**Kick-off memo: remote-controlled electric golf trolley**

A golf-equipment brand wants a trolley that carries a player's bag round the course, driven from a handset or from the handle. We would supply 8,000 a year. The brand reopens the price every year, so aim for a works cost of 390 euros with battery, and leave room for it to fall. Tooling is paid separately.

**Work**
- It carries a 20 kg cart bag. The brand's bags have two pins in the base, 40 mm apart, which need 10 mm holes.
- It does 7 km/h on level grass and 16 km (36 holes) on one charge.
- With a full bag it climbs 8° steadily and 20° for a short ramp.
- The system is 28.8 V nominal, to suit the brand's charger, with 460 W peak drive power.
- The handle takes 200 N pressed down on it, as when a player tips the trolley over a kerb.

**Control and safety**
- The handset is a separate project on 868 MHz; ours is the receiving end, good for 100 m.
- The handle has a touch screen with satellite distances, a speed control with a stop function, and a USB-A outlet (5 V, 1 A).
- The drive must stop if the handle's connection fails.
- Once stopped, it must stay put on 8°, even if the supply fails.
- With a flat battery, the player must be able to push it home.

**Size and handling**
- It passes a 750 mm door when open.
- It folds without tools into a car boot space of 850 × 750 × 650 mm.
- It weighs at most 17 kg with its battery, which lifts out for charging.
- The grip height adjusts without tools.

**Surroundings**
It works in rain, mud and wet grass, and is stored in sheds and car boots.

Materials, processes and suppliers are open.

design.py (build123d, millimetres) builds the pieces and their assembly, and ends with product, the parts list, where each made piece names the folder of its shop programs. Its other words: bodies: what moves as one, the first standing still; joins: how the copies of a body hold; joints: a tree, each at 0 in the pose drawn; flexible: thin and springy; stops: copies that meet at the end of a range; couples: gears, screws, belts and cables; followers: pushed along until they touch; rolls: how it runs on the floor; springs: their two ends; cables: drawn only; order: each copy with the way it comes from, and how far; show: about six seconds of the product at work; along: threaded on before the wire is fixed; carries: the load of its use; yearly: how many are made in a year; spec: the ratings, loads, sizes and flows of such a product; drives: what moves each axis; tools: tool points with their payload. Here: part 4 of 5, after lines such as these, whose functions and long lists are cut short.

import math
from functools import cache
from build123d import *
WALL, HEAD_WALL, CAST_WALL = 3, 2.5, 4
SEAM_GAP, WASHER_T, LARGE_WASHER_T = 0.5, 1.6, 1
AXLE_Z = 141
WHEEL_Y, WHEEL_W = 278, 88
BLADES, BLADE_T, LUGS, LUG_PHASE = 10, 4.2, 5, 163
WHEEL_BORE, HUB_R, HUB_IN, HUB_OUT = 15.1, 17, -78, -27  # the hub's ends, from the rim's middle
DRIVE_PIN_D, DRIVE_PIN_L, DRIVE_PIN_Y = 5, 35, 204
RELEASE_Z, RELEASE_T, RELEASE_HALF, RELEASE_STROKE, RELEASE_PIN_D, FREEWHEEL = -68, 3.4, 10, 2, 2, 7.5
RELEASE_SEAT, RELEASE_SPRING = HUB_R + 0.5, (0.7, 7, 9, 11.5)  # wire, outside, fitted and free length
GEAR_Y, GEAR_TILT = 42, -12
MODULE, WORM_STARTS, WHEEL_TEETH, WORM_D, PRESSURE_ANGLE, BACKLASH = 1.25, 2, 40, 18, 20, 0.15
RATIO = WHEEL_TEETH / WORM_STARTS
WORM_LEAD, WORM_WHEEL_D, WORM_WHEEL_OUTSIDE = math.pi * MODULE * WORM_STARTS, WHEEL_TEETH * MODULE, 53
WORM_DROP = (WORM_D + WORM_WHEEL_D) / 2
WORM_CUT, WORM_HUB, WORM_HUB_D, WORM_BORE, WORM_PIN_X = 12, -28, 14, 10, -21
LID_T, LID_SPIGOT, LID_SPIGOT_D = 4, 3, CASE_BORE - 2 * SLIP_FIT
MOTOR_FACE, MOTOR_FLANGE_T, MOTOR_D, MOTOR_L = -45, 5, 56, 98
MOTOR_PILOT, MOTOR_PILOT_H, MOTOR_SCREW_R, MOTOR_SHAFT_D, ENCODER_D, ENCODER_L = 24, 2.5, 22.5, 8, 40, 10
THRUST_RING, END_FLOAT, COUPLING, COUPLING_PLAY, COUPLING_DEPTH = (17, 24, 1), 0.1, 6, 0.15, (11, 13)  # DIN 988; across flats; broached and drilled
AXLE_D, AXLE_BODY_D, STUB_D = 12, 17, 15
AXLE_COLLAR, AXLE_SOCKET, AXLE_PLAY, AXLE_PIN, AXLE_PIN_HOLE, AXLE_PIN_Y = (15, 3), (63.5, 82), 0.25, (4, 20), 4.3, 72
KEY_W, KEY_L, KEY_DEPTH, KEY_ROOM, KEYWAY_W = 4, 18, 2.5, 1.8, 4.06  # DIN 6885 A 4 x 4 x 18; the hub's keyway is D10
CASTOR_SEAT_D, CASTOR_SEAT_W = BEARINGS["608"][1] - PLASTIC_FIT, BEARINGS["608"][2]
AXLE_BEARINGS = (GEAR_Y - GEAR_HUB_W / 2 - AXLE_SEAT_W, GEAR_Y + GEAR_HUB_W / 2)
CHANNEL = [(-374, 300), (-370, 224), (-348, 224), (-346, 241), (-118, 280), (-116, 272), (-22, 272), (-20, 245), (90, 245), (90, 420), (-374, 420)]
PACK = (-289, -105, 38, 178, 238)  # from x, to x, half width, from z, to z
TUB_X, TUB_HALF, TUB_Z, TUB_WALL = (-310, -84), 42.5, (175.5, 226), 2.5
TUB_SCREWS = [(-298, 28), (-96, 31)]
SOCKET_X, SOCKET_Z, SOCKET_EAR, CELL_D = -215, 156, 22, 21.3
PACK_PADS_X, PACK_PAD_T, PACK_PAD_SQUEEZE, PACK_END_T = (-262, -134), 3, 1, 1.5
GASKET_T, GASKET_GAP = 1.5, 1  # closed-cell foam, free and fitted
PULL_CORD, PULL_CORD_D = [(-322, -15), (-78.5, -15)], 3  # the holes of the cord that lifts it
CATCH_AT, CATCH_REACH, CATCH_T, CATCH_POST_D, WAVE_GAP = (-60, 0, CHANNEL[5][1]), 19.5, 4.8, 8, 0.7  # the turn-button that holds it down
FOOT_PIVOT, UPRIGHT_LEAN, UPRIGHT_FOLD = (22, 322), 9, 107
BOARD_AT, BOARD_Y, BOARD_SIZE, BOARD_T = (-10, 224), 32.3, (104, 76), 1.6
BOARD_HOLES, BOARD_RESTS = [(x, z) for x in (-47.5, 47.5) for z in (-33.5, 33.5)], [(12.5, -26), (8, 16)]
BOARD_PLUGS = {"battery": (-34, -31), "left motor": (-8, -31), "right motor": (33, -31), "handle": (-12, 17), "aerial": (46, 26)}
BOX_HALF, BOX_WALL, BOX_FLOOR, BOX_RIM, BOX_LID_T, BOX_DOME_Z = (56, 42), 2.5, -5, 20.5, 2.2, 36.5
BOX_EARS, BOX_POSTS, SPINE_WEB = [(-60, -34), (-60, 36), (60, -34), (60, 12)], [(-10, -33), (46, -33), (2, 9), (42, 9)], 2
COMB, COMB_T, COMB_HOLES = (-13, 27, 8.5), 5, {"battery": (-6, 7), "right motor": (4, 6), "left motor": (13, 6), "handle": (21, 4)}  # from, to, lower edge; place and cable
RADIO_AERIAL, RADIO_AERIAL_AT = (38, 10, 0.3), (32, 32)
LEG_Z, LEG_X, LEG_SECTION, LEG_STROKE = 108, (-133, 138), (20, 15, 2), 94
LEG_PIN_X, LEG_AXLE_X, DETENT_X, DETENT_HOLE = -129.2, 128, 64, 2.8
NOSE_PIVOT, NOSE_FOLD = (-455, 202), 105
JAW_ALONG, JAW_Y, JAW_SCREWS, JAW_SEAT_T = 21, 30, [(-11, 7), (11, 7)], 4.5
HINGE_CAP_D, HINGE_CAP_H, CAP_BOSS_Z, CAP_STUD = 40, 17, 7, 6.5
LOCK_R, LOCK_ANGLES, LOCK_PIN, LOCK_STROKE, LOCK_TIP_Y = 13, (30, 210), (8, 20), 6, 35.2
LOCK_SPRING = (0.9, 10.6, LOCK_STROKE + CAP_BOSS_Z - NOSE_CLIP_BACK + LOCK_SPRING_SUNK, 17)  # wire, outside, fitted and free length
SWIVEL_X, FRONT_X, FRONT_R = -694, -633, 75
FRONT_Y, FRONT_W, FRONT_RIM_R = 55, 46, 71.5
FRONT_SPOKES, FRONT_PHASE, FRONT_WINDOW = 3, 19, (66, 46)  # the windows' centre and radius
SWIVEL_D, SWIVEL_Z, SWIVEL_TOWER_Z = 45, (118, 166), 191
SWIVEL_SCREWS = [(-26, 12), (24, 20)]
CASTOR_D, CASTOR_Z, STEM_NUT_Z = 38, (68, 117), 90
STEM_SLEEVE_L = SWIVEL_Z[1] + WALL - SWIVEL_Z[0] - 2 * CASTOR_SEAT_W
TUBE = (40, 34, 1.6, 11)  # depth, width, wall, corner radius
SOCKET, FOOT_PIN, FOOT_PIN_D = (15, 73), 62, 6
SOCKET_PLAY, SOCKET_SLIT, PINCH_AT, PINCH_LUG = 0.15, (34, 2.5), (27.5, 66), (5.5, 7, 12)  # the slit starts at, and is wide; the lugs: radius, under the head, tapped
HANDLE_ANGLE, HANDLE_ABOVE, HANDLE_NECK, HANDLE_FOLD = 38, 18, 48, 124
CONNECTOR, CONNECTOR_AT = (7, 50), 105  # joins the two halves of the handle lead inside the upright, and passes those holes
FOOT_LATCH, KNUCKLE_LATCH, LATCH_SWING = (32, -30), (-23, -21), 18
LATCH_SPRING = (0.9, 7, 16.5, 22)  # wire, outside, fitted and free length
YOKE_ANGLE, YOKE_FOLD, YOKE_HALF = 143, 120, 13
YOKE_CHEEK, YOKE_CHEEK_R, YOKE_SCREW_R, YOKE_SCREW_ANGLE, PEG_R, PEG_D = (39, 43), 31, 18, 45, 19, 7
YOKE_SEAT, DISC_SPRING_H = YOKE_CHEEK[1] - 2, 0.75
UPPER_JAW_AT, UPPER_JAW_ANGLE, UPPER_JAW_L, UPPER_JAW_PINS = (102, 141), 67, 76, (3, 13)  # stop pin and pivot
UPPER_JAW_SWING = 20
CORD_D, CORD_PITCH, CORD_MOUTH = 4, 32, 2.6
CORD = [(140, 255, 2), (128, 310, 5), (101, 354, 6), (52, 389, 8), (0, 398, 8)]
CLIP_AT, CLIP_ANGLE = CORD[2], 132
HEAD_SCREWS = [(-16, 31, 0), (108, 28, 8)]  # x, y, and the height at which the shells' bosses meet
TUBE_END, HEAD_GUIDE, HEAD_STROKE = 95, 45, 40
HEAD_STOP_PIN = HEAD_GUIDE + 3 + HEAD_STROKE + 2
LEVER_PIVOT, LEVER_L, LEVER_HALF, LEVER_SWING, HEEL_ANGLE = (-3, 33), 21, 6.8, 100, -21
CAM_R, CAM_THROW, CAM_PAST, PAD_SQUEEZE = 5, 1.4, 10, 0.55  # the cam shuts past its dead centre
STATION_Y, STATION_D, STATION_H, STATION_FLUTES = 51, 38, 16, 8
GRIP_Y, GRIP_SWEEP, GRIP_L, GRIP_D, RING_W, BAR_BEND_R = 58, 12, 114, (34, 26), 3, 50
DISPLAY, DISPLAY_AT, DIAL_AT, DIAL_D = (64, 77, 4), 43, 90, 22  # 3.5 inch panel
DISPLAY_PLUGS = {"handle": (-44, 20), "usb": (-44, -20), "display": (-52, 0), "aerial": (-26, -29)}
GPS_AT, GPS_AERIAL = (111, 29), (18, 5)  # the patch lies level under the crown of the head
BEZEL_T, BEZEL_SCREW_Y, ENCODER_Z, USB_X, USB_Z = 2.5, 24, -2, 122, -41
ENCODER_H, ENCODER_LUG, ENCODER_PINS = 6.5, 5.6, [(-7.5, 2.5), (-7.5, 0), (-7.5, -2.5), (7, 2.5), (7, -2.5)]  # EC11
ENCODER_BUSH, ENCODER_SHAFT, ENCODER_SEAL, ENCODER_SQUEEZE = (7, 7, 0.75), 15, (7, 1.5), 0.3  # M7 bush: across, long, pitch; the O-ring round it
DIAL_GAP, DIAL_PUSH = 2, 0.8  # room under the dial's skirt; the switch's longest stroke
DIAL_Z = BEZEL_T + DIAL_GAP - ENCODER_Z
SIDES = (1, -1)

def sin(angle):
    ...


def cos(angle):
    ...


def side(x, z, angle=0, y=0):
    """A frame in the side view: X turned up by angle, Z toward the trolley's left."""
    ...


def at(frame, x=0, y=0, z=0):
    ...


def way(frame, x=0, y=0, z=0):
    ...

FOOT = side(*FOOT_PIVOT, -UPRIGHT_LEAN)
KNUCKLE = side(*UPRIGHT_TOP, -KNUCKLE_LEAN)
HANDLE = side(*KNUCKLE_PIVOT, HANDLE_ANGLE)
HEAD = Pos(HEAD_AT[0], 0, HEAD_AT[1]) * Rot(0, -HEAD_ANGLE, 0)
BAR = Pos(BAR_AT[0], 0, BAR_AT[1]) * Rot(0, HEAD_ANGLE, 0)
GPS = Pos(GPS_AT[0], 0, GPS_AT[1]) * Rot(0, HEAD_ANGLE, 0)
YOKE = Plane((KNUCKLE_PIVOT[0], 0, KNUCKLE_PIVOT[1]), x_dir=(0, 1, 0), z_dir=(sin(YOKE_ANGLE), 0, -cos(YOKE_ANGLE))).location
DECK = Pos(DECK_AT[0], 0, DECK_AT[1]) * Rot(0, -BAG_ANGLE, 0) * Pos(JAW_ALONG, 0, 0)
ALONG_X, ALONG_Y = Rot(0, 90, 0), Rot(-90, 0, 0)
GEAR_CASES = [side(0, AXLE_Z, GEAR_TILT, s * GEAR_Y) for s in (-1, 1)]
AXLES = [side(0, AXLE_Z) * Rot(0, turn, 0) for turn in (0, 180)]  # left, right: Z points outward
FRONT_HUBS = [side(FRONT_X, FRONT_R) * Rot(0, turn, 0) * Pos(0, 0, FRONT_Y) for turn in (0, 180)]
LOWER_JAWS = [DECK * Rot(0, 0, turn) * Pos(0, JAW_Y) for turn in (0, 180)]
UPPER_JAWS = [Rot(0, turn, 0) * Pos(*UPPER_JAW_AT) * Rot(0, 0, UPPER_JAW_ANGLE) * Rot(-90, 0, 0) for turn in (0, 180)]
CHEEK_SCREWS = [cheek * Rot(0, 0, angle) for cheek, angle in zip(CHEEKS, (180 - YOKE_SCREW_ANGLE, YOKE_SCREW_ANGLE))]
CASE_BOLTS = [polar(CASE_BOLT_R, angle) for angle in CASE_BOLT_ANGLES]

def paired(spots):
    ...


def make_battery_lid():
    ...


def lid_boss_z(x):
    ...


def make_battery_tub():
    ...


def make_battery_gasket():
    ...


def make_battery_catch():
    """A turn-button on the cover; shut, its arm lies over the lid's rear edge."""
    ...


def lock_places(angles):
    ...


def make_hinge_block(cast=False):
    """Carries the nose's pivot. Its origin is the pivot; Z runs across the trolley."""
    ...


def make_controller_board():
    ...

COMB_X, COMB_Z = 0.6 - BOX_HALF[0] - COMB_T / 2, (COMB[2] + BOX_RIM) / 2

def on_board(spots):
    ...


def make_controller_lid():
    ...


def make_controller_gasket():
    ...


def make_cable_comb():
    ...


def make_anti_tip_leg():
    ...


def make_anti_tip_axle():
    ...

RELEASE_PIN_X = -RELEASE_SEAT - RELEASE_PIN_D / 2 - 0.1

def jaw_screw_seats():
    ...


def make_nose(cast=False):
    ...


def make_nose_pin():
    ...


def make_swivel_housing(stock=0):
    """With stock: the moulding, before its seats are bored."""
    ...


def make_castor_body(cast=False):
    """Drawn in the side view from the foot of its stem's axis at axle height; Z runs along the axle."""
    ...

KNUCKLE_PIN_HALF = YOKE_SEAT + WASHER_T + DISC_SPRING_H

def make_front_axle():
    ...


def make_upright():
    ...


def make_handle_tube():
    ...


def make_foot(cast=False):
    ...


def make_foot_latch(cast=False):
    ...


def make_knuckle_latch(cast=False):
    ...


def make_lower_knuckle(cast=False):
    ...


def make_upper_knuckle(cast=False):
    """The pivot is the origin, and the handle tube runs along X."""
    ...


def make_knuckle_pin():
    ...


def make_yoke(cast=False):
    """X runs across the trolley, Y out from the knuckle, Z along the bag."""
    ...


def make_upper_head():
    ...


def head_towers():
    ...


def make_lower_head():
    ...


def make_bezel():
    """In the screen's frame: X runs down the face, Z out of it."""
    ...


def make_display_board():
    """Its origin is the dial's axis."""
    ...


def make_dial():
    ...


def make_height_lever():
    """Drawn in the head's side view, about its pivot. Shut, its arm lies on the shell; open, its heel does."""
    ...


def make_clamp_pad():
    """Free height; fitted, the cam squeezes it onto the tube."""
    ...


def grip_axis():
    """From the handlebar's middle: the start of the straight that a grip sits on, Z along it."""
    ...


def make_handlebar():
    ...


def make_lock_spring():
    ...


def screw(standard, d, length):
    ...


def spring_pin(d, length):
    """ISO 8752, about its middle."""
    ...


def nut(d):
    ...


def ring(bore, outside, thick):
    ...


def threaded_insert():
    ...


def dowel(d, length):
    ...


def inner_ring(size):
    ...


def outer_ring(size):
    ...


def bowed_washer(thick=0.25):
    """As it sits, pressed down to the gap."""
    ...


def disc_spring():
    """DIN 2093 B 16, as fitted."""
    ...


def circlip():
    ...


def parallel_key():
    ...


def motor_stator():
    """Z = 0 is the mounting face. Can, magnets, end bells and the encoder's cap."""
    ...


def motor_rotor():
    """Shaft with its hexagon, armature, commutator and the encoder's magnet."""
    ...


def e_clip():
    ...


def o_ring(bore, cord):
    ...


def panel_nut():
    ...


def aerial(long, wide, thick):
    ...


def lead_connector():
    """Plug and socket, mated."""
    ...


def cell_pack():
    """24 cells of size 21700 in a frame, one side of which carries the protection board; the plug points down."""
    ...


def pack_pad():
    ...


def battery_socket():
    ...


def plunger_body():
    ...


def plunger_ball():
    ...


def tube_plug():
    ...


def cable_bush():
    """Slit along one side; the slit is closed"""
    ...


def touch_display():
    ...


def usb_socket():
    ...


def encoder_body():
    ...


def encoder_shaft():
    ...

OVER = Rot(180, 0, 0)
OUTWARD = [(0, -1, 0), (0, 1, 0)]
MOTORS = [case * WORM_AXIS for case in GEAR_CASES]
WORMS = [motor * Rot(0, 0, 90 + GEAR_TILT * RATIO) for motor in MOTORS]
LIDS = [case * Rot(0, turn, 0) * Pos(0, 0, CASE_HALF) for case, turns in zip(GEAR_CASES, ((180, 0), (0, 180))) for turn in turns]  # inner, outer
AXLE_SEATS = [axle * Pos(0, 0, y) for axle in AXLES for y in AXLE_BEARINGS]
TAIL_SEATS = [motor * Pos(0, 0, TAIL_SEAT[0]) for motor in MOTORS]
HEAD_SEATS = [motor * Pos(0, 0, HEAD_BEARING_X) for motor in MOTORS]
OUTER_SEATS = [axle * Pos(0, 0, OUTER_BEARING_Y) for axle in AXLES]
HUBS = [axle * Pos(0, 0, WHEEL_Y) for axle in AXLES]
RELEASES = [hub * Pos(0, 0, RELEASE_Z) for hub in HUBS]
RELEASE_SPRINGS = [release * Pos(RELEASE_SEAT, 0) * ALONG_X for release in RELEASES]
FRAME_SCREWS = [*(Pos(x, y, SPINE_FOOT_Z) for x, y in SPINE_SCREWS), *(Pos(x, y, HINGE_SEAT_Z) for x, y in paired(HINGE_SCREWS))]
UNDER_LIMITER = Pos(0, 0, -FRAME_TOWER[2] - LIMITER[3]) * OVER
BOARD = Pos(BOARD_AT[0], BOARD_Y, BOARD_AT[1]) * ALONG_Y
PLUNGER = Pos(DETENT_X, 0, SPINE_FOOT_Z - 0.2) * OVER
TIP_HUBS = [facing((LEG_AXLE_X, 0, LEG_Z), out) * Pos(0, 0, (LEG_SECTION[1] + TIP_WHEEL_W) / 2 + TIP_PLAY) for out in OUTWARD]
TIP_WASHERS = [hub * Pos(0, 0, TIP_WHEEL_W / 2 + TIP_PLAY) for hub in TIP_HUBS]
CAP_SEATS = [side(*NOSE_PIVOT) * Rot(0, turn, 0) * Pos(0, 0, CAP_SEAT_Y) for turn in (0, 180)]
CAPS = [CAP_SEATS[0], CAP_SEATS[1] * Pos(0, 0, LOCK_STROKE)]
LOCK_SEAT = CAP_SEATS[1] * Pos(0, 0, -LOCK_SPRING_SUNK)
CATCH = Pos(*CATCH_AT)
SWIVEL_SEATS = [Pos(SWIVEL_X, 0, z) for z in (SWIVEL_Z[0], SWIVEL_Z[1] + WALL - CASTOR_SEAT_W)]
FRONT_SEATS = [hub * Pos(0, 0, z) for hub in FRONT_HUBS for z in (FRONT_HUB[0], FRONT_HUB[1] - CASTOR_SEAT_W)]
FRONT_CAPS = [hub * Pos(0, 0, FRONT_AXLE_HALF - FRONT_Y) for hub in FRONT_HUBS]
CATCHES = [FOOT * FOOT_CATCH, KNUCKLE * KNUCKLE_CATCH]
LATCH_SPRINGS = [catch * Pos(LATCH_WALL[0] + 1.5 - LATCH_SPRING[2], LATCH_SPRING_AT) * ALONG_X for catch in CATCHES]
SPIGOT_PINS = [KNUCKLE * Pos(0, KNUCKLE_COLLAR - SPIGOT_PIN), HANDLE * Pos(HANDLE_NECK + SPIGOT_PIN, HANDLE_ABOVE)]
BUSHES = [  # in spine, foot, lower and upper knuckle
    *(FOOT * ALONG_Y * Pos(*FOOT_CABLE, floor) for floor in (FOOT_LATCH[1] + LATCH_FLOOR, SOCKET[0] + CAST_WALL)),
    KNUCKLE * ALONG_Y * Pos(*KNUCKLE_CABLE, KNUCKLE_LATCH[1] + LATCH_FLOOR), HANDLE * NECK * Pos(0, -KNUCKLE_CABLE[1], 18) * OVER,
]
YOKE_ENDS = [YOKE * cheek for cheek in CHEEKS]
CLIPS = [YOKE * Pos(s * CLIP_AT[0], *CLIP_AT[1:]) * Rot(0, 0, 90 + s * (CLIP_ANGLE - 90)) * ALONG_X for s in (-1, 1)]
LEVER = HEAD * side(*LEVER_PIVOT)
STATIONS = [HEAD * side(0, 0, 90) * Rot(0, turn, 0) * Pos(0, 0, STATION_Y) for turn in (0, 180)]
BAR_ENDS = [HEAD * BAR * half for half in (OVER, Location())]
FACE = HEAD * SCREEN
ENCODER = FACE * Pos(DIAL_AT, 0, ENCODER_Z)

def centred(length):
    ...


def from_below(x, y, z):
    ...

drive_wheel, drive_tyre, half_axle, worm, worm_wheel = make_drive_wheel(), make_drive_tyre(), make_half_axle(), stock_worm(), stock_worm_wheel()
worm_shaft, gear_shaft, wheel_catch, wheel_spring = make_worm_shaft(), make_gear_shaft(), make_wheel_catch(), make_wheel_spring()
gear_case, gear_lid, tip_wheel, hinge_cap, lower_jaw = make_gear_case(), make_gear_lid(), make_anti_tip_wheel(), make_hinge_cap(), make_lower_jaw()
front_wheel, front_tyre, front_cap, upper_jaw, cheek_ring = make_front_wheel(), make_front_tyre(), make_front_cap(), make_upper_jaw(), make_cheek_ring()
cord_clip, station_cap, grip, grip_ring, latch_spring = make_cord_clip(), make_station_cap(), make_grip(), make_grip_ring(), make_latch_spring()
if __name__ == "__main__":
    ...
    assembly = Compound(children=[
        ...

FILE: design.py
        *[BOARD * from_below(x, y, -BOARD_Y - SPINE_WEB) * screw("TAPPING", 3.5, 16) for x, y in on_board(BOX_POSTS)],  # Box screw
        BOARD * make_controller_board(),  # Controller board-1
        *[BOARD * Pos(x, y, BOARD_T) * screw("TAPPING", 2.9, 6.5) for x, y in on_board(BOARD_HOLES)],  # Board screw
        BOARD * Plane.YZ.offset(COMB_X - COMB_T / 2).location * make_cable_comb(),  # Cable comb-1
        BOARD * Pos(0, 0, BOX_RIM) * make_controller_gasket(),  # Controller gasket-1
        BOARD * make_controller_lid(),  # Controller lid-1
        *[BOARD * Pos(x, y, BOX_RIM + GASKET_GAP + BOX_LID_T) * screw("TAPPING", 2.9, 9.5) for x, y in on_board(BOX_EARS)],  # Lid screw
        BOARD * Pos(*on_board([RADIO_AERIAL_AT])[0], BOX_RIM + GASKET_GAP) * aerial(*RADIO_AERIAL),  # Radio aerial-1
        Pos(SOCKET_X, 0, SOCKET_Z) * battery_socket(),  # Battery socket-1
        *[Pos(SOCKET_X, s * SOCKET_EAR, SOCKET_Z + 3) * screw("TAPPING", 3.5, 13) for s in SIDES],  # Socket screw
        Location() * make_battery_tub(),  # Battery tub-1
        Pos(0, 0, TUB_Z[1]) * make_battery_gasket(),  # Battery gasket-1
        Location() * cell_pack(),  # Cell pack-1
        *[Pos(x, 0, PACK[4]) * pack_pad() for x in PACK_PADS_X],  # Pack pad
        Location() * make_battery_lid(),  # Battery lid-1
        *[from_below(x, y, lid_boss_z(x) - TUB_WALL) * screw("TAPPING", 3.5, 13) for x, y in paired(TUB_SCREWS)],  # Battery screw
        CATCH * make_battery_catch(),  # Battery catch-1
        CATCH * Pos(0, 0, CATCH_T) * bowed_washer(),  # Catch spring-1
        CATCH * Pos(0, 0, CATCH_T + WAVE_GAP) * ring(5.3, 15, LARGE_WASHER_T),  # Catch washer-1
        CATCH * Pos(0, 0, CATCH_T + WAVE_GAP + LARGE_WASHER_T) * screw("TAPPING", 4.2, 13),  # Catch screw-1

        *[place * gear_case for place in GEAR_CASES],  # Gear case
        *[place * gear_lid for place in LIDS],  # Gear lid
        *[lid * Pos(x, y, LID_T) * screw("ISO4762", 5, 50) for lid in LIDS[1::2] for x, y in CASE_BOLTS],  # Gear bolt
        *[motor * Pos(0, 0, MOTOR_FACE) * motor_stator() for motor in MOTORS],  # Motor stator
        *[place * Pos(0, 0, MOTOR_FACE) * motor_rotor() for place in WORMS],  # Motor rotor
        *[motor * Pos(s * MOTOR_SCREW_R, 0, MOTOR_FACE + MOTOR_FLANGE_T) * screw("ISO4762", 4, 12) for motor in MOTORS for s in SIDES],  # Motor screw
        *[motor * Pos(0, 0, MOTOR_FACE + MOTOR_PILOT_H) * ring(*THRUST_RING) for motor in MOTORS],  # Thrust ring
        *[place * inner_ring("6901") for place in HEAD_SEATS],  # Head bearing inner
        *[place * outer_ring("6901") for place in HEAD_SEATS],  # Head bearing outer
        *[place * worm_shaft for place in WORMS],  # Worm shaft
        *[place * worm for place in WORMS],  # Worm
        *[place * Pos(0, 0, WORM_PIN_X) * ALONG_Y * spring_pin(3, 14) for place in WORMS],  # Worm pin
        *[place * inner_ring("608") for place in TAIL_SEATS],  # Tail bearing inner
        *[place * outer_ring("608") for place in TAIL_SEATS],  # Tail bearing outer
        *[place * gear_shaft for place in AXLES],  # Gear shaft
        *[place * half_axle for place in AXLES],  # Half axle
        *[axle * Pos(0, 0, AXLE_PIN_Y) * ALONG_Y * spring_pin(*AXLE_PIN) for axle in AXLES],  # Axle pin
        *[axle * Pos(0, 0, GEAR_Y) * worm_wheel for axle in AXLES],  # Worm wheel
        *[axle * Pos(AXLE_D / 2 - KEY_DEPTH, 0, GEAR_Y) * ALONG_X * parallel_key() for axle in AXLES],  # Key
        *[axle * Pos(0, 0, AXLE_BEARINGS[0] - 1) * circlip() for axle in AXLES],  # Circlip
        *[place * inner_ring("6001") for place in AXLE_SEATS],  # Axle bearing inner
        *[place * outer_ring("6001") for place in AXLE_SEATS],  # Axle bearing outer
        *[place * inner_ring("6002") for place in OUTER_SEATS],  # Wheel bearing inner
        *[place * outer_ring("6002") for place in OUTER_SEATS],  # Wheel bearing outer
        *[axle * Pos(0, 0, DRIVE_PIN_Y) * ALONG_Y * spring_pin(DRIVE_PIN_D, DRIVE_PIN_L) for axle in AXLES],  # Drive pin
        *[place * drive_wheel for place in HUBS],  # Drive wheel
        *[hub * Rot(0, 0, LUG_PHASE) * drive_tyre for hub in HUBS],  # Drive tyre
        *[place * wheel_catch for place in RELEASES],  # Wheel catch
        *[place * wheel_spring for place in RELEASE_SPRINGS],  # Wheel spring
        *[release * Pos(RELEASE_PIN_X, 0) * spring_pin(RELEASE_PIN_D, 8) for release in RELEASES],  # Catch pin

        Pos(0, 0, LEG_Z) * make_anti_tip_leg(),  # Anti-tip leg-1
        Pos(LEG_PIN_X, 0, LEG_Z) * ALONG_Y * spring_pin(3, 30),  # Leg stop pin-1
        Pos(LEG_X[1], 0, LEG_Z) * ALONG_X * tube_plug(),  # Leg plug-1
        PLUNGER * plunger_body(),  # Plunger body-1
        PLUNGER * plunger_ball(),  # Plunger ball-1
        *[place * tip_wheel for place in TIP_HUBS],  # Anti-tip wheel
        side(LEG_AXLE_X, LEG_Z) * make_anti_tip_axle(),  # Anti-tip axle-1
        *[place * ring(5.3, 15, LARGE_WASHER_T) for place in TIP_WASHERS],  # Anti-tip washer
        *[place * Pos(0, 0, LARGE_WASHER_T) * screw("ISO7380", 5, 10) for place in TIP_WASHERS],  # Anti-tip screw

        side(*NOSE_PIVOT) * make_hinge_block(),  # Hinge block-1
        *[place * UNDER_LIMITER * screw("ISO4762", 5, 12) for place in FRAME_SCREWS[5:]],  # Hinge screw
        Location() * make_nose(),  # Nose-1
        side(*NOSE_PIVOT) * make_nose_pin(),  # Nose pin-1
        *[place * hinge_cap for place in CAPS],  # Hinge cap
        *[cap * from_below(0, 0, CAP_BOSS_Z) * threaded_insert() for cap in CAPS],  # Cap insert
        *[side(*NOSE_PIVOT) * Pos(x, y, LOCK_TIP_Y) * dowel(*LOCK_PIN) for x, y in lock_places(LOCK_ANGLES)],  # Lock pin
        LOCK_SEAT * make_lock_spring(),  # Lock spring-1
        LOCK_SEAT * Pos(0, 0, LOCK_SPRING[2]) * e_clip(),  # Nose clip-1
        *[place * lower_jaw for place in LOWER_JAWS],  # Lower jaw
        *[seat * from_below(0, 0, -JAW_SEAT_T) * screw("TAPPING", 3.5, 13) for seat in jaw_screw_seats()],  # Jaw screw
        Pos(SWIVEL_X, 0, 0) * make_swivel_housing(),  # Swivel housing-1
        *[from_below(SWIVEL_X + x, y, SWIVEL_TOWER_Z - WALL) * screw("TAPPING", 4.2, 16) for x, y in paired(SWIVEL_SCREWS)],  # Swivel screw
        *[place * inner_ring("608") for place in SWIVEL_SEATS],  # Swivel bearing inner
        *[place * outer_ring("608") for place in SWIVEL_SEATS],  # Swivel bearing outer
        SWIVEL_SEATS[0] * Pos(0, 0, CASTOR_SEAT_W) * ring(8.2, 12, STEM_SLEEVE_L),  # Stem sleeve-1
        Pos(SWIVEL_X, 0, SWIVEL_Z[1] + WALL) * screw("ISO4762", 8, 90),  # Stem-1
        from_below(SWIVEL_X, 0, STEM_NUT_Z) * nut(8),  # Stem nut-1
        side(SWIVEL_X, FRONT_R) * make_castor_body(),  # Castor body-1
        side(FRONT_X, FRONT_R) * make_front_axle(),  # Front axle-1
        *[place * inner_ring("608") for place in FRONT_SEATS],  # Front bearing inner
        *[place * outer_ring("608") for place in FRONT_SEATS],  # Front bearing outer
        *[hub * Rot(0, 0, FRONT_PHASE) * front_wheel for hub in FRONT_HUBS],  # Front wheel
        *[place * front_tyre for place in FRONT_HUBS],  # Front tyre
        *[place * front_cap for place in FRONT_CAPS],  # Front cap
        *[cap * Pos(0, 0, 3.5) * screw("ISO7380", 5, 12) for cap in FRONT_CAPS],  # Front screw

        FOOT * make_foot(),  # Foot-1
        FOOT * centred(40) * dowel(8, 40),  # Foot pin-1
        CATCHES[0] * make_foot_latch(),  # Foot latch-1
        CATCHES[0] * centred(40) * dowel(5, 40),  # Foot latch pin-1
        *[place * latch_spring for place in LATCH_SPRINGS],  # Latch spring
        FOOT * make_upright(),  # Upright-1
        FOOT * Pos(0, FOOT_PIN) * spring_pin(FOOT_PIN_D, 40),  # Socket pin-1
        FOOT * Pos(*PINCH_AT, PINCH_LUG[1]) * screw("ISO4762", 5, 20),  # Pinch screw-1
        FOOT * Pos(0, CONNECTOR_AT) * ALONG_Y * lead_connector(),  # Lead connector-1
        KNUCKLE * make_lower_knuckle(),  # Lower knuckle-1
        CATCHES[1] * make_knuckle_latch(),  # Knuckle latch-1
        CATCHES[1] * centred(50) * dowel(5, 50),  # Knuckle latch pin-1
        *[place * spring_pin(5, 34) for place in SPIGOT_PINS],  # Spigot pin
        *[place * cable_bush() for place in BUSHES],  # Cable bush
        HANDLE * make_upper_knuckle(),  # Upper knuckle-1
        HANDLE * Pos(0, HANDLE_ABOVE) * Rot(0, 0, -90) * make_handle_tube(),  # Handle tube-1
        HEAD * Pos(HEAD_STOP_PIN, 0, 0) * ALONG_Y * spring_pin(4, 45),  # Head stop pin-1

        YOKE * make_yoke(),  # Yoke-1
        HANDLE * make_knuckle_pin(),  # Knuckle pin-1
        *[place * cheek_ring for place in YOKE_ENDS],  # Cheek ring
        *[YOKE * cheek * Pos(s * YOKE_SCREW_R, 0, YOKE_CHEEK[1] - 1.8) * screw("TAPPING", 2.9, 9.5) for cheek in CHEEK_SCREWS for s in SIDES],  # Cheek screw
        *[end * Pos(0, 0, YOKE_SEAT) * ring(8.4, 16, WASHER_T) for end in YOKE_ENDS],  # Cheek washer
        *[end * Pos(0, 0, YOKE_SEAT + WASHER_T) * disc_spring() for end in YOKE_ENDS],  # Cheek spring
        *[end * Pos(0, 0, KNUCKLE_PIN_HALF) * ring(5.3, 15, LARGE_WASHER_T) for end in YOKE_ENDS],  # Knuckle washer
        *[end * Pos(0, 0, KNUCKLE_PIN_HALF + LARGE_WASHER_T) * screw("ISO7380", 5, 10) for end in YOKE_ENDS],  # Knuckle screw
        *[YOKE * place * upper_jaw for place in UPPER_JAWS],  # Upper jaw
        *[YOKE * jaw * Pos(x, 0) * ALONG_Y * spring_pin(3, 32) for jaw in UPPER_JAWS for x in UPPER_JAW_PINS],  # Jaw pin
        *[place * cord_clip for place in CLIPS],  # Cord clip

        HEAD * make_lower_head(),  # Lower head-1
        HEAD * make_upper_head(),  # Upper head-1
        *[HEAD * from_below(x, y, z - HEAD_WALL) * screw("TAPPING", 3.5, 13) for x, y, z in paired(HEAD_SCREWS)],  # Head screw
        HEAD * BAR * make_handlebar(),  # Handlebar-1
        *[HEAD * from_below(x, y, z - floor) * screw("TAPPING", 4.2, 22) for x, y, z, *_, floor in head_towers()[-2:]],  # Bar screw
        *[end * Pos(0, GRIP_Y) * ALONG_Y * grip_ring for end in BAR_ENDS],  # Grip ring
        *[end * grip_axis() * grip for end in BAR_ENDS],  # Grip
        *[place * station_cap for place in STATIONS],  # Station cap
        *[station * Pos(0, 0, STATION_H) * screw("ISO4762", 5, 25) for station in STATIONS],  # Station screw
        *[station * from_below(0, 0, -HEAD_WALL) * nut(5) for station in STATIONS],  # Station nut
        LEVER * make_height_lever(),  # Height lever-1
        LEVER * centred(20) * dowel(3, 20),  # Lever pin-1
        HEAD * Pos(LEVER_PIVOT[0], 0, TUBE[0] / 2 - PAD_SQUEEZE) * make_clamp_pad(),  # Clamp pad-1
        HEAD * Pos(USB_X, 0, USB_Z) * usb_socket(),  # USB socket-1
        HEAD * GPS * aerial(GPS_AERIAL[0], *GPS_AERIAL),  # GPS aerial-1
        FACE * make_bezel(),  # Bezel-1
        FACE * Pos(DISPLAY_AT, 0, 0) * touch_display(),  # Touch display-1
        ENCODER * Pos(0, 0, -ENCODER_H - BOARD_T) * make_display_board(),  # Display board-1
        *[ENCODER * from_below(0, s * BEZEL_SCREW_Y, -ENCODER_H - BOARD_T) * screw("TAPPING", 2.9, 9.5) for s in SIDES],  # Display screw
        ENCODER * encoder_body(),  # Encoder body-1
        ENCODER * encoder_shaft(),  # Encoder shaft-1
        ENCODER * Pos(0, 0, (ENCODER_SEAL[1] - ENCODER_SQUEEZE) / 2) * o_ring(*ENCODER_SEAL),  # Encoder seal-1
        FACE * Pos(DIAL_AT, 0, BEZEL_T) * panel_nut(),  # Encoder nut-1
        ENCODER * Pos(0, 0, DIAL_Z) * make_dial(),  # Dial-1
    ])


# ---------------------------------------------------------------- product
def made(name, material, finish):
    return {name: {"folder": name.lower().replace(" ", "_").replace("-", "_"), "material": material, "finish": finish}}


def standard(kind, *names, finish="blackened steel"):
    return {name: {"bought": kind, "finish": finish} for name in names}


def one(*names):
    return [f"{name}-1" for name in names]


def nth(k, *names):
    return [f"{name}-{k}" for name in names]


def every(name, count, first=1):
    return [f"{name}-{k}" for k in range(first, first + count)]


def rings(name, k):
    return nth(k, f"{name} inner", f"{name} outer")


def put(copies, source=None, travel=None, **more):
    return {"put": [copies] if isinstance(copies, str) else copies, **({"from": source, "travel": travel} if source else {}), **more}


def group(name, *steps):
    return {"group": name, "steps": list(steps)}


def hinge(name, on, frame, span=None, turn=1, **more):
    """A hinge about the frame's Z; the body that it moves has its name."""
    return {"name": name, "type": "hinge", "on": on, "moves": name, "at": at(frame), "axis": way(frame, z=turn), **({"range": [0, span]} if span else {}), **more}


def slide(name, on, frame, stroke, **more):
    return {"name": name, "type": "slide", "on": on, "moves": name, "at": at(frame), "axis": way(frame, z=1), "range": [0, stroke], **more}


def cable(d, *stretches, finish="black rubber"):
    """A cable through points (body, place) or (body, place, direction)."""
    places = [Vector(point[1]) for point in stretches]
    headings = [(places[min(k + 1, len(places) - 1)] - places[max(k - 1, 0)]).normalized() for k in range(len(places))]
    return {"d": d, "finish": finish, "through": [[point[0], point[1], point[2] if len(point) > 2 else tuple(heading)] for point, heading in zip(stretches, headings)]}


def on(body, frame, *points):
    """Cable points in a frame: (x, y, z), or that and a direction."""
    return [(body, at(frame, *p[:3]), *([way(frame, *p[3])] if len(p) > 3 else [])) for p in points]


def into_box(name, *run):
    """The end of a cable: up from its drip loop, through the comb, and over the board to its plug."""
    place, (x, z) = COMB_HOLES[name][0], BOARD_PLUGS[name]
    return on("chassis", BOARD, *((COMB_X + s * 4, -place, COMB_Z, (1, 0, 0)) for s in (-1, 1)), *((a, -b, up) for a, b, up in run), (x, -z, BOARD_T + 6, DOWN), (x, -z, BOARD_T, DOWN))


def display_plug(name):
    return on("head", ENCODER * Pos(*DISPLAY_PLUGS[name], -ENCODER_H - BOARD_T), (0, 0, -10), (0, 0, 0, UP))

def bag_cord():
    """One endless elastic cord. It runs twice round the bag, and through two eyes in the end wall of each upper jaw."""
    r, tip = CORD_PITCH / 2, UPPER_JAW_L + 2
    over = [(s * x, y, z, (x, y, z) == CLIP_AT and (cos(CLIP_ANGLE), s * sin(CLIP_ANGLE))) for s, half in ((1, CORD), (-1, CORD[-2::-1])) for x, y, z in half]
    run = lambda s: on("bag support", YOKE, *((x, y, z + s * r, *([(s * clip[0], s * clip[1], 0)] if clip else [])) for x, y, z, clip in over[::s]))
    hook = lambda name, jaw: on(f"{name} jaw", YOKE * jaw, (tip, r, 0, (-1, 0, 0)), (tip - 6, r, 0, (-1, 0, 0)), (tip - 6 - r, 0, 0, (0, -1, 0)), (tip - 6, -r, 0, (1, 0, 0)), (tip, -r, 0, (1, 0, 0)))
    first, second = map(hook, SIDE_NAMES[::-1], UPPER_JAWS)
    return cable(CORD_D, *first[2:], *run(1), *second, *run(-1), *first[:3])


def pull_cord():
    """Lies in the lid's trough, and is knotted under each hole."""
    (x0, y), (x1, _) = PULL_CORD
    (xa, za), (xb, zb), (_, rear) = CHANNEL[3:6]
    floor = lambda x: za + (zb - za) * (x - xa) / (xb - xa)
    return cable(PULL_CORD_D, *on("battery", Location(), (x0, y, floor(x0) - 6, UP), (x0, y, floor(x0), UP), (x0 + 12, y, floor(x0) + 8, (1, 0, 0)), (-270, y, floor(-270) + 2), (-170, y, floor(-170) + 2),
                                  (xb, y, zb + 2.5, (1, 0, 0.1)), (x1 - 10, y, rear + 9, (1, 0, -0.1)), (x1, y, rear, DOWN), (x1, y, rear - 6, DOWN)))


UP, DOWN, LEFT, RIGHT = (0, 0, 1), (0, 0, -1), *OUTWARD
SIDE_NAMES = ("left", "right")
BLACK, GRAPHITE = "#262728 plastic", "#4a4f55 plastic"
MOTOR = "DC motor 28.8 V, 230 W and 10 A peak, 3000 rpm, 56 x 98, ball bearings, 6 mm hexagon shaft, with Hall encoder and thermistor"
ENCODER_UNIT = "EC11 incremental encoder with push switch, 0.5 stroke, 20 detents, sealed 6 x 15 D shaft, M7 bush, 5 V 10 mA"
WORM_SET = f"matched worm set, module {MODULE}, {RATIO:g} : 1, centres {WORM_DROP:g}, 14 N m"
PLUNGER_UNIT = "ball plunger M6 x 14, slot, steel, 7 to 14 N"


def drive_steps(k):
    """One gearbox, built on its gear shaft; the tail bearing is pressed into the case, the others are pressed on their shafts, and slide into lids and case."""
    name, inward, outward, motor = SIDE_NAMES[k - 1], OUTWARD[2 - k], OUTWARD[k - 1], MOTORS[k - 1]
    forward, back = way(motor, z=-1), way(motor, z=1)
    return [
        group(f"{name} case", put(f"Gear case-{k}"), put(rings("Tail bearing", k), forward, 85)),
        group(f"{name} worm", put(f"Worm shaft-{k}"), put(rings("Head bearing", k), forward, 10), put(f"Worm-{k}", back, 60), put(f"Worm pin-{k}", way(WORMS[k - 1], y=1), 20)),
        group(f"{name} axle", put(f"Half axle-{k}"), put(rings("Wheel bearing", k), outward, 80), put(f"Drive pin-{k}", UP, 40)),
        group(f"{name} drive", put(f"Gear shaft-{k}"), put(rings("Axle bearing", 2 * k), inward, 45), put(f"Key-{k}", way(AXLES[k - 1], 1), 40), put(f"Worm wheel-{k}", inward, 40),
              put(rings("Axle bearing", 2 * k - 1), inward, 15), put(f"Circlip-{k}", inward, 10), put(f"Gear lid-{2 * k}", outward, 35), put(f"@{name} case", inward, 45), put(f"Gear lid-{2 * k - 1}", inward, 20),
              put(f"@{name} worm", forward, 80, lead=WORM_LEAD, at=at(motor)), put(f"Thrust ring-{k}", forward, 10), put(nth(k, "Motor stator", "Motor rotor"), forward, 20),
              put(every("Motor screw", 2, 2 * k - 1), back, 16), put(f"@{name} axle", outward, 20), put(f"Axle pin-{k}", UP, 30)),
    ]


def drive_wheel_steps(k):
    return [
        group(f"catch {k}", put(f"Wheel catch-{k}"), put(f"Wheel spring-{k}", OUTWARD[k - 1], 10)),
        group(f"wheel {k}", put(f"Drive wheel-{k}"), put(f"Drive tyre-{k}", OUTWARD[k - 1], 100), put(f"@catch {k}", way(RELEASES[k - 1], 1), 45), put(f"Catch pin-{k}", OUTWARD[2 - k], 20)),
    ]


def into_wheel(k, rest):
    """The axle goes into the wheel while its button is pressed."""
    pressed = {copy: way(RELEASES[k - 1], -RELEASE_STROKE) for copy in nth(k, "Wheel catch", "Catch pin")}
    return [put(f"@wheel {k}"), put(rest, OUTWARD[2 - k], 60, aside=pressed)]


def front_wheel_steps(k):
    return group(f"{SIDE_NAMES[k - 1]} front wheel", put(f"Front wheel-{k}"), put(f"Front tyre-{k}", OUTWARD[k - 1], 55), put(rings("Front bearing", 2 * k - 1), OUTWARD[2 - k], 15), put(rings("Front bearing", 2 * k), OUTWARD[k - 1], 15))


product = {
    "name": "Remote-controlled electric golf trolley",
    "yearly": 8000,
    "pieces": {
        **made("Tray", "PP-GF30", GRAPHITE), **made("Cover", "PP-GF30", BLACK), **made("Battery lid", "PC-ABS V0", BLACK), **made("Battery tub", "PC-ABS V0", BLACK),
        **made("Battery catch", "PA6-GF30", BLACK), **made("Spine", "aluminium A380", "aluminium"), **made("Hinge block", "aluminium A380", "black paint"), **made("Controller board", "FR4", "green plastic"),
        **made("Gear case", "aluminium A380", "aluminium"), **made("Gear lid", "aluminium A380", "aluminium"), **made("Worm shaft", "steel C45", "bright steel"),
        **made("Gear shaft", "stainless steel 303", "stainless steel"), **made("Half axle", "stainless steel 303", "stainless steel"),
        **made("Controller box", "PC-ABS V0", BLACK), **made("Controller lid", "PC-ABS V0", BLACK), **made("Cable comb", "rubber EPDM", "black rubber"),
        **made("Controller gasket", "foam", "black rubber"), **made("Battery gasket", "foam", "black rubber"),
        **made("Wheel catch", "acetal (POM)", BLACK), **made("Wheel spring", "stainless steel 304", "stainless steel"),
        **made("Drive wheel", "PP-GF30", BLACK), **made("Drive tyre", "TPE", "black rubber"),
        **made("Anti-tip leg", "structural steel S355", "zinc steel"), **made("Anti-tip wheel", "PA6", BLACK), **made("Anti-tip axle", "stainless steel 303", "stainless steel"),
        **made("Nose pin", "stainless steel 303", "stainless steel"), **made("Lock spring", "stainless steel 304", "stainless steel"),
        **made("Nose", "PA6-GF30", BLACK), **made("Hinge cap", "PA6-GF30", BLACK), **made("Lower jaw", "PA6-GF30", BLACK), **made("Swivel housing", "PA6-GF30", BLACK),
        **made("Castor body", "PA6-GF30", BLACK), **made("Front axle", "stainless steel 303", "stainless steel"), **made("Front wheel", "PP-GF30", BLACK),
        **made("Front tyre", "TPE", "black rubber"), **made("Front cap", "PA6-GF30", BLACK),
        **made("Foot", "aluminium A380", "#262728 paint"), **made("Foot latch", "aluminium A380", "#262728 paint"), **made("Latch spring", "stainless steel 304", "stainless steel"),
        **made("Upright", "aluminium 6063-T6", "#55595f paint"), **made("Handle tube", "aluminium 6063-T6", "#55595f paint"),
        **made("Lower knuckle", "aluminium A380", "#262728 paint"), **made("Upper knuckle", "aluminium A380", "#262728 paint"), **made("Knuckle latch", "aluminium A380", "#262728 paint"),
        **made("Knuckle pin", "stainless steel 303", "stainless steel"), **made("Yoke", "PA6-GF30", BLACK), **made("Cheek ring", "PA6-GF30", BLACK),
        **made("Upper jaw", "PA6-GF30", BLACK), **made("Cord clip", "PP", BLACK),
        **made("Lower head", "PC-ABS", BLACK), **made("Upper head", "PC-ABS", BLACK), **made("Bezel", "PC-ABS", BLACK), **made("Dial", "ABS", BLACK),
        **made("Display board", "FR4", "green plastic"), **made("Height lever", "PA6-GF30", BLACK), **made("Clamp pad", "TPU", "black rubber"),
        **made("Station cap", "ABS", "#77797b plastic"), **made("Handlebar", "aluminium 6063-T6", "aluminium"), **made("Grip", "TPE", "black rubber"), **made("Grip ring", "ABS", "chrome"),

        "Motor stator": {"bought": MOTOR, "material": "mild steel", "finish": "zinc steel", "grams": 720,
                         "threads": [{"male": False, "d": 4, "pitch": 0.7, "from": [s * MOTOR_SCREW_R, 0, 0], "to": [s * MOTOR_SCREW_R, 0, -8.5]} for s in SIDES]},
        "Motor rotor": {"bought": MOTOR, "material": "mild steel", "finish": "bright steel", "grams": 480},
        "Worm": {"bought": f"{WORM_SET}: its worm, hardened and ground, {WORM_STARTS} starts, bore {WORM_BORE}, cross hole 3", "material": "hardened steel", "finish": "hardened steel", "grams": 43},
        "Worm wheel": {"bought": f"{WORM_SET}: its throated wheel, {WHEEL_TEETH} teeth, bore {AXLE_D} with keyway", "material": "phosphor bronze", "finish": "bronze", "grams": 240},
        "Thrust ring": {"bought": "shim ring DIN 988 17 x 24 x 1", "material": "spring steel", "finish": "bright steel", "grams": 1.8},
        "Limiter": {"bought": "flanged compression limiter M5, knurled for a 7 mm hole, 4 under the flange, zinc steel", "material": "mild steel", "finish": "zinc steel", "grams": 0.9},
        "Radio aerial": {"bought": "self-adhesive flexible 868 MHz aerial 38 x 10, 50 ohm, on a U.FL lead", "material": "PET", "finish": "black plastic", "grams": 0.3},
        "GPS aerial": {"bought": "active ceramic GPS patch aerial 18 x 18 x 5, 3.3 V 10 mA, on a U.FL lead", "material": "ceramic", "finish": "#c9b79c plastic", "grams": 6},
        "Lead connector": {"bought": "round in-line plug and socket, 5 poles, 2 A, IP67, 7 mm, moulded on their leads", "material": "PVC", "finish": "black rubber", "grams": 3},
        "Encoder nut": {"bought": "panel nut M7 x 0.75, 10 x 2", "material": "brass", "finish": "zinc steel", "grams": 0.8, "threads": [{"male": False, "d": 7, "pitch": ENCODER_BUSH[2], "from": [0, 0, 0], "to": [0, 0, 2]}]},
        "Cell pack": {"bought": "lithium-ion pack 8S3P of 21700 cells, 28.8 V 15 Ah, with protection board, thermistor, 30 A fuse and keyed plug", "material": "steel", "finish": "blue plastic", "grams": 1850},
        "Battery socket": {"bought": "keyed battery blade socket, 2 poles, 40 A, on 2.5 mm2 leads", "material": "PA6", "finish": "black plastic", "grams": 25},
        "Touch display": {"bought": "3.5 inch transflective TFT touch display, SPI, 3.3 V 0.4 W, on a flat cable", "material": "glass", "finish": "#101418 glass", "grams": 38},
        "USB socket": {"bought": "USB-A charging socket 5 V 1 A, potted, on leads", "material": "PA6", "finish": "black plastic", "grams": 5},
        "Encoder body": {"bought": ENCODER_UNIT, "material": "zinc steel", "finish": "zinc steel", "grams": 4.5,
                         "threads": [{"male": True, "d": 7, "pitch": ENCODER_BUSH[2], "from": [0, 0, 2], "to": [0, 0, ENCODER_BUSH[1]]}]},
        "Encoder shaft": {"bought": ENCODER_UNIT, "material": "aluminium", "finish": "aluminium", "grams": 1.05},
        "Plunger body": {"bought": PLUNGER_UNIT, "material": "mild steel", "finish": "blackened steel", "grams": 2.36, "threads": [{"male": True, "d": 6, "pitch": 1, "from": [0, 0, -14], "to": [0, 0, 0]}]},
        "Plunger ball": {"bought": PLUNGER_UNIT, "material": "hardened steel", "finish": "hardened steel", "grams": 0.175},
        "Key": {"bought": "parallel key DIN6885 A 4 x 4 x 18, steel C45", "material": "steel C45", "finish": "bright steel", "grams": 2.1},
        "Circlip": {"bought": "shaft circlip DIN 471 12 x 1, groove 11.5 x 1.1", "material": "spring steel", "finish": "blackened spring steel", "grams": 0.5},
        "Cheek spring": {"bought": "disc spring DIN 2093 B, 16 x 8.2 x 0.6, 410 N", "material": "spring steel 51CrV4", "finish": "phosphated, dark grey", "grams": 0.7, "flexible": True},
        "Catch spring": {"bought": "light bowed wave spring washer 8.4 x 15 x 0.25, free height 1.3, 15 N at 0.7", "material": "stainless spring steel 301", "finish": "stainless steel", "grams": 0.24, "flexible": True},
        **dict.fromkeys(("Knuckle washer", "Anti-tip washer", "Catch washer"), {"bought": "large or penny washer ISO7093 M5, 15 x 1, black zinc steel", "material": "mild steel", "finish": "blackened steel", "grams": 1.2}),
        "Pack pad": {"bought": "self-adhesive EPDM foam strip 12 x 3, 76 long", "material": "foam", "finish": "black rubber", "grams": 0.4},
        # Grooves of pins, knurls of inserts, ribs of the plug and the pins' spring are drawn at the size of the hole
        **{name: {"bought": f"grooved pin ISO 8741 {size}, stainless", "material": "stainless steel 303", "finish": "stainless steel"} for name, size in (("Lock pin", "8 x 20"), ("Lever pin", "3 x 20"))},
        "Cable bush": {"bought": "slit flanged rubber cable bush for an 8 mm hole, bore 4.4", "material": "rubber EPDM", "finish": "black rubber", "grams": 0.4},
        "Leg plug": {"bought": "ribbed plug for box tube 20 x 15, wall 2", "material": "LDPE", "finish": "black plastic", "grams": 1},
        "Stem sleeve": {"bought": f"round spacer M8 x {STEM_SLEEVE_L}, bore 8.2, outside 12, steel", "material": "mild steel", "finish": "zinc steel", "grams": 17},
        **standard("BEARING 6001", "Axle bearing inner", "Axle bearing outer", finish="bright steel"), **standard("BEARING 6901", "Head bearing inner", "Head bearing outer", finish="bright steel"),
        **standard("BEARING 6002", "Wheel bearing inner", "Wheel bearing outer", finish="bright steel"),
        **standard("BEARING 608", "Swivel bearing inner", "Swivel bearing outer", "Front bearing inner", "Front bearing outer", "Tail bearing inner", "Tail bearing outer", finish="bright steel"),
        # Screws and nuts are zinc plated, mostly black; machine screws without a lock nut have a locking patch; the stem is class 12.9 and the dowels are stainless
        **standard("TAPPING 4.2x16", "Cover screw", "Swivel screw"), **standard("TAPPING 4.2x13", "Catch screw"), **standard("TAPPING 3.5x13", "Socket screw", "Battery screw", "Jaw screw", "Head screw"),
        **standard("TAPPING 2.9x9.5", "Cheek screw", "Display screw", "Lid screw", "Side screw"), **standard("TAPPING 2.9x6.5", "Board screw"), **standard("TAPPING 3.5x16", "Box screw"),
        **standard("ISO4762 M5x12", "Spine screw", "Hinge screw"), **standard("ISO4762 M5x50", "Gear bolt"), **standard("ISO4762 M4x12", "Motor screw"), **standard("TAPPING 4.2x22", "Bar screw"),
        **standard("ISO4762 M8x90", "Stem"), **standard("INSERT M5x7", "Cap insert", finish="brass"),
        **standard("ISO4762 M5x20", "Pinch screw"), **standard("DIN6799 6", "Nose clip"), **standard("ORING 7x1.5", "Encoder seal", finish="black rubber"), **standard("ISO7380 M5x10", "Knuckle screw", "Anti-tip screw"),
        **standard("ISO7380 M5x12", "Front screw", finish="zinc steel"), **standard("ISO4762 M5x25", "Station screw", finish="zinc steel"),
        **standard("ISO7040 M8", "Stem nut"), **standard("ISO7040 M5", "Station nut"), **standard("ISO7089 M8", "Cheek washer"),
        **standard("ISO2338 5x40", "Foot latch pin"), **standard("ISO2338 5x50", "Knuckle latch pin"), **standard("ISO2338 8x40", "Foot pin"),
        **{name: {"bought": f"slotted spring pin ISO 8752 {size}, stainless", "material": "stainless spring steel 301", "finish": "blackened steel"} for name, size in (
            ("Catch pin", "2 x 8"), ("Axle pin", "4 x 20"), ("Worm pin", "3 x 14"), ("Leg stop pin", "3 x 30"), ("Jaw pin", "3 x 32"), ("Head stop pin", "4 x 45"), ("Drive pin", "5 x 35"), ("Spigot pin", "5 x 34"), ("Socket pin", "6 x 40"))},
    },
    "bodies": {
        "chassis": one("Tray"),
        **{f"{name} wheel": [*nth(k, "Gear shaft", "Half axle", "Axle pin", "Worm wheel", "Key", "Circlip", "Drive pin", "Wheel bearing inner"), *every("Axle bearing inner", 2, 2 * k - 1)]
           for k, name in enumerate(SIDE_NAMES, 1)},
        **{f"{name} hub": nth(k, "Drive wheel", "Drive tyre", "Wheel spring") for k, name in enumerate(SIDE_NAMES, 1)},
        **{f"{name} release": nth(k, "Wheel catch", "Catch pin") for k, name in enumerate(SIDE_NAMES, 1)},
        **{f"{name} rotor": nth(k, "Motor rotor", "Worm shaft", "Worm", "Worm pin", "Head bearing inner", "Tail bearing inner") for k, name in enumerate(SIDE_NAMES, 1)},
        "battery": [*one("Battery tub", "Cell pack", "Battery gasket", "Battery lid"), *every("Pack pad", 2), *every("Battery screw", 4)],
        "battery catch": one("Battery catch"),
        "anti-tip": [*one("Anti-tip leg", "Leg stop pin", "Leg plug", "Anti-tip axle"), *every("Anti-tip washer", 2), *every("Anti-tip screw", 2)],
        **{f"{name} tip wheel": nth(k, "Anti-tip wheel") for k, name in enumerate(SIDE_NAMES, 1)},
        "detent": one("Plunger ball"),
        "nose": [*one("Nose", "Lock spring", "Swivel housing"), *every("Lower jaw", 2), *every("Swivel bearing outer", 2), *every("Jaw screw", 4), *every("Swivel screw", 4)],
        "nose lock": [*one("Nose pin", "Nose clip"), *(copy for k in (1, 2) for copy in nth(k, "Hinge cap", "Cap insert", "Lock pin"))],
        "castor": [*one("Castor body", "Stem", "Stem nut", "Stem sleeve", "Front axle"), *(copy for k in (1, 2) for copy in nth(k, "Swivel bearing inner", "Front cap", "Front screw")), *every("Front bearing inner", 4)],
        **{f"{name} front wheel": [*nth(k, "Front wheel", "Front tyre"), *every("Front bearing outer", 2, 2 * k - 1)] for k, name in enumerate(SIDE_NAMES, 1)},
        "foot latch": one("Foot latch"),
        "upright": [*one("Foot", "Upright", "Socket pin", "Pinch screw", "Lead connector", "Lower knuckle", "Knuckle latch pin", "Spigot pin"), "Latch spring-2", *every("Cable bush", 2, 2)],
        "knuckle latch": one("Knuckle latch"),
        "handle": [*one("Upper knuckle", "Handle tube", "Head stop pin"), "Spigot pin-2", "Cable bush-4"],
        "bag support": [*one("Yoke", "Knuckle pin"), *(copy for k in (1, 2) for copy in nth(k, "Cheek ring", "Cheek washer", "Cheek spring", "Knuckle washer", "Knuckle screw", "Cord clip")),
                        *every("Cheek screw", 4), *every("Jaw pin", 4)],
        **{f"{name} jaw": nth(k, "Upper jaw") for k, name in enumerate(SIDE_NAMES[::-1], 1)},
        "head": [*one("Lower head", "Upper head", "Handlebar", "Lever pin", "Clamp pad", "USB socket", "Bezel", "Touch display", "Display board", "Encoder body", "Encoder seal", "Encoder nut", "GPS aerial"),
                 *every("Head screw", 4), *(copy for k in (1, 2) for copy in nth(k, "Bar screw", "Grip ring", "Grip", "Station cap", "Station screw", "Station nut", "Display screw"))],
        "height lever": one("Height lever"),
        "dial": one("Dial", "Encoder shaft"),
    },
    "joins": [
        *([*nth(k, a, b), how] for k in (1, 2) for a, b, how in (
            ("Drive tyre", "Drive wheel", "overmould"), ("Front tyre", "Front wheel", "overmould"), ("Drive pin", "Half axle", "press"),
            ("Worm pin", "Worm", "press"), ("Tail bearing outer", "Gear case", "press"), ("Circlip", "Gear shaft", "snap"), ("Wheel bearing inner", "Half axle", "press"),
            ("Head bearing inner", "Worm shaft", "press"), ("Axle pin", "Gear shaft", "press"), ("Catch pin", "Wheel catch", "press"),
            ("Cap insert", "Hinge cap", "press"))),  # set with heat
        *([f"Axle bearing inner-{k}", f"Gear shaft-{(k + 1) // 2}", "press"] for k in range(1, 5)),
        *([copy, "Tray-1", "press"] for copy in every("Limiter", 9)),
        *([copy, "Hinge cap-1", "press"] for copy in every("Lock pin", 2)),
        *([copy, "Cell pack-1", "glue"] for copy in every("Pack pad", 2)),
        *([f"Front bearing outer-{k}", f"Front wheel-{(k + 1) // 2}", "press"] for k in range(1, 5)),
        *([copy, "Swivel housing-1", "press"] for copy in every("Swivel bearing outer", 2)),
        *([copy, "Yoke-1", "press"] for copy in every("Jaw pin", 4)),
        *([copy, "Handlebar-1", "press"] for copy in every("Grip", 2)),
        *([*one(a, b), how] for a, b, how in (
            ("Leg stop pin", "Anti-tip leg", "press"), ("Leg plug", "Anti-tip leg", "press"), ("Front axle", "Castor body", "press"), ("Foot pin", "Spine", "press"), ("Foot latch pin", "Spine", "press"),
            ("Knuckle latch pin", "Lower knuckle", "press"), ("Spigot pin", "Lower knuckle", "press"), ("Socket pin", "Foot", "press"), ("Head stop pin", "Handle tube", "press"), ("Lever pin", "Upper head", "press"),
            ("Dial", "Encoder shaft", "press"), ("Encoder body", "Display board", "solder"), ("Foot", "Upright", "clamp"), ("Nose clip", "Nose pin", "snap"),
            ("Cell pack", "Battery tub", "glue"), ("Battery gasket", "Battery tub", "glue"), ("Controller gasket", "Controller box", "glue"), ("Radio aerial", "Controller lid", "glue"), ("GPS aerial", "Upper head", "glue"),
            ("Touch display", "Bezel", "glue"), ("Bezel", "Upper head", "glue"), ("USB socket", "Lower head", "glue"))),
        *([bush, casting, "press"] for bush, casting in zip(every("Cable bush", 4), one("Spine", "Foot", "Lower knuckle", "Upper knuckle"))),
        ["Spigot pin-2", "Upper knuckle-1", "press"],
    ],
    "joints": [
        *(hinge(f"{name} wheel", "chassis", side(0, AXLE_Z, 0, s * WHEEL_Y)) for name, s in zip(SIDE_NAMES, (-1, 1))),
        *(hinge(f"{name} rotor", "chassis", motor, turn=-1) for name, motor in zip(SIDE_NAMES, MOTORS)),
        *(slide(f"{name} release", f"{name} hub", release * Rot(0, -90, 0), RELEASE_STROKE) for name, release in zip(SIDE_NAMES, RELEASES)),
        *(slide(f"{name} hub", f"{name} wheel", hub, HUB_OUT - HUB_IN + 1, comes_out=True, holds_by=nth(k, "Wheel catch", "Half axle"), after={f"{name} release": RELEASE_STROKE})
          for k, (name, hub) in enumerate(zip(SIDE_NAMES, HUBS), 1)),
        hinge("battery catch", "chassis", CATCH, holds_by=one("Catch spring", "Battery catch")),
        slide("battery", "chassis", Pos(SOCKET_X, 0, TUB_Z[0]), 130, comes_out=True, holds_by="hand", after={"battery catch": 90}),  # let go, it drops back into its bay; the catch keeps it from jumping
        slide("anti-tip", "chassis", Pos(0, 0, LEG_Z) * ALONG_X, LEG_STROKE, holds_by=one("Plunger ball", "Anti-tip leg")),
        slide("detent", "chassis", PLUNGER * OVER, 1),
        *(hinge(f"{name} tip wheel", "anti-tip", hub) for name, hub in zip(SIDE_NAMES, TIP_HUBS)),
        hinge("nose", "chassis", side(*NOSE_PIVOT), NOSE_FOLD, holds_by=one("Lock pin", "Hinge block"), after={"nose lock": LOCK_STROKE}, lifted=True),
        slide("nose lock", "nose", CAP_SEATS[0], LOCK_STROKE),
        hinge("castor", "nose", SWIVEL_SEATS[0]),
        *(hinge(f"{name} front wheel", "castor", side(FRONT_X, FRONT_R, 0, s * FRONT_Y)) for name, s in zip(SIDE_NAMES, (-1, 1))),
        hinge("foot latch", "chassis", CATCHES[0], LATCH_SWING),
        hinge("upright", "chassis", FOOT, UPRIGHT_FOLD, holds_by=one("Foot latch", "Foot"), after={"foot latch": LATCH_SWING, "knuckle latch": LATCH_SWING, "handle": HANDLE_FOLD, "bag support": YOKE_FOLD}),
        hinge("knuckle latch", "upright", CATCHES[1], LATCH_SWING),
        hinge("handle", "upright", HANDLE, HANDLE_FOLD, -1, holds_by=one("Knuckle latch", "Upper knuckle"), after={"knuckle latch": LATCH_SWING}),
        hinge("bag support", "upright", HANDLE, YOKE_FOLD, -1, holds_by=one("Cheek ring", "Lower knuckle"), after={"knuckle latch": LATCH_SWING, "handle": HANDLE_FOLD}),
        *(hinge(f"{name} jaw", "bag support", YOKE * jaw * Pos(UPPER_JAW_PINS[1], 0) * ALONG_Y, UPPER_JAW_SWING, -1, holds_by="hand")  # the cord draws it in against the bag
          for name, jaw in zip(SIDE_NAMES[::-1], UPPER_JAWS)),
        slide("head", "handle", HEAD * ALONG_X, HEAD_STROKE, holds_by=one("Clamp pad", "Handle tube"), after={"height lever": LEVER_SWING}),
        hinge("height lever", "head", LEVER, LEVER_SWING, -1, holds_by=one("Height lever", "Clamp pad")),
        {**slide("dial", "head", ENCODER, DIAL_PUSH, holds_by=one("Encoder body", "Encoder shaft")), "type": "turn-slide", "range": [-DIAL_PUSH, 0]},  # pressed, it stops the trolley
    ],
    "stops": [
        {"joint": "battery", "at": 0, "between": one("Battery tub", "Tray")},
        *({"joint": f"{name} release", "at": end, "between": nth(k, piece, "Drive wheel")} for k, name in enumerate(SIDE_NAMES, 1) for end, piece in ((0, "Catch pin"), (RELEASE_STROKE, "Wheel catch"))),
        *({"joint": f"{name} hub", "at": 0, "between": nth(k, "Drive wheel", "Drive pin")} for k, name in enumerate(SIDE_NAMES, 1)),
        *({"joint": f"{name} jaw", "at": end, "between": [f"Upper jaw-{k}", f"Jaw pin-{2 * k - 1}"]} for k, name in enumerate(SIDE_NAMES[::-1], 1) for end in (0, UPPER_JAW_SWING)),
        {"joint": "anti-tip", "at": 0, "between": one("Anti-tip leg", "Tray")}, {"joint": "anti-tip", "at": LEG_STROKE, "between": one("Leg stop pin", "Tray")},
        {"joint": "nose", "at": 0, "between": one("Nose", "Hinge block")}, {"joint": "nose", "at": NOSE_FOLD, "between": one("Nose", "Hinge block")},
        {"joint": "nose lock", "at": 0, "between": ["Hinge cap-1", "Nose-1"]}, {"joint": "nose lock", "at": LOCK_STROKE, "between": ["Hinge cap-2", "Nose-1"]},
        {"joint": "upright", "at": 0, "between": one("Foot", "Spine")}, {"joint": "upright", "at": UPRIGHT_FOLD, "between": one("Foot", "Spine")},
        {"joint": "handle", "at": 0, "between": one("Upper knuckle", "Lower knuckle")}, {"joint": "handle", "at": HANDLE_FOLD, "between": one("Upper knuckle", "Lower knuckle")},
        {"joint": "bag support", "at": 0, "between": one("Cheek ring", "Lower knuckle")}, {"joint": "bag support", "at": YOKE_FOLD, "between": one("Cheek ring", "Lower knuckle")},
        {"joint": "head", "at": 0, "between": one("Lower head", "Handle tube")}, {"joint": "head", "at": HEAD_STROKE, "between": one("Upper head", "Head stop pin")},
    ],
    "couples": [{"follows": f"{name} rotor", "drive": f"{name} wheel", "ratio": RATIO, "between": nth(k, "Worm", "Worm wheel")} for k, name in enumerate(SIDE_NAMES, 1)],
    "followers": [{"joint": "detent", "between": one("Plunger ball", "Anti-tip leg"), "toward": -1}],
    "rolls": {"along": [-1, 0, 0], "wheels": [[f"{name} {kind}", f"{tyre}-{k}"] for kind, tyre in (("wheel", "Drive tyre"), ("front wheel", "Front tyre")) for k, name in enumerate(SIDE_NAMES, 1)]},
    "springs": [
        *({"copy": f"Latch spring-{k}", "from": [body, at(place, z=LATCH_SPRING[2])], "to": [catch, at(place)]}
          for k, (body, catch, place) in enumerate(zip(("chassis", "upright"), ("foot latch", "knuckle latch"), LATCH_SPRINGS), 1)),
        {"copy": "Lock spring-1", "from": ["nose", at(LOCK_SEAT)], "to": ["nose lock", at(LOCK_SEAT, z=LOCK_SPRING[2])]},
        *({"copy": f"Wheel spring-{k}", "from": [f"{name} hub", at(place)], "to": [f"{name} release", at(place, z=RELEASE_SPRING[2])]} for k, (name, place) in enumerate(zip(SIDE_NAMES, RELEASE_SPRINGS), 1)),
    ],
    # Each motor gives 0.38 N m at 3000 rpm and 5 A, and 0.78 N m at its peak of 230 W and 10 A; the greased worm drive is 20 : 1 at 75 % efficiency.
    # With a 20 kg bag on grass that is 8 km/h, a slope of 9 degrees, and one of 24 degrees for a short while. A round averages a third of the rated torque;
    #   air enters by the pods' louvres and the vents under the motors, and on a long climb the thermistors of motors, bridges and pack turn the current down.
    # With a flat battery each wheel is drawn out to its axle's outer groove, where it runs free of the drive pin.
    "drives": [{"joint": f"{name} wheel", "by": nth(k, "Motor stator", "Motor rotor"), "rated": 5.7, "peak": 11.7, "speed": 900} for k, name in enumerate(SIDE_NAMES, 1)],
    "tools": [{"on": "Nose-1", "at": at(DECK), "payload_kg": 14}, {"on": "Yoke-1", "at": at(YOKE, 0, 108), "payload_kg": 6}],
    "carries": [{"on": one("Nose"), "newtons": 140}, {"on": one("Yoke"), "newtons": 60}],
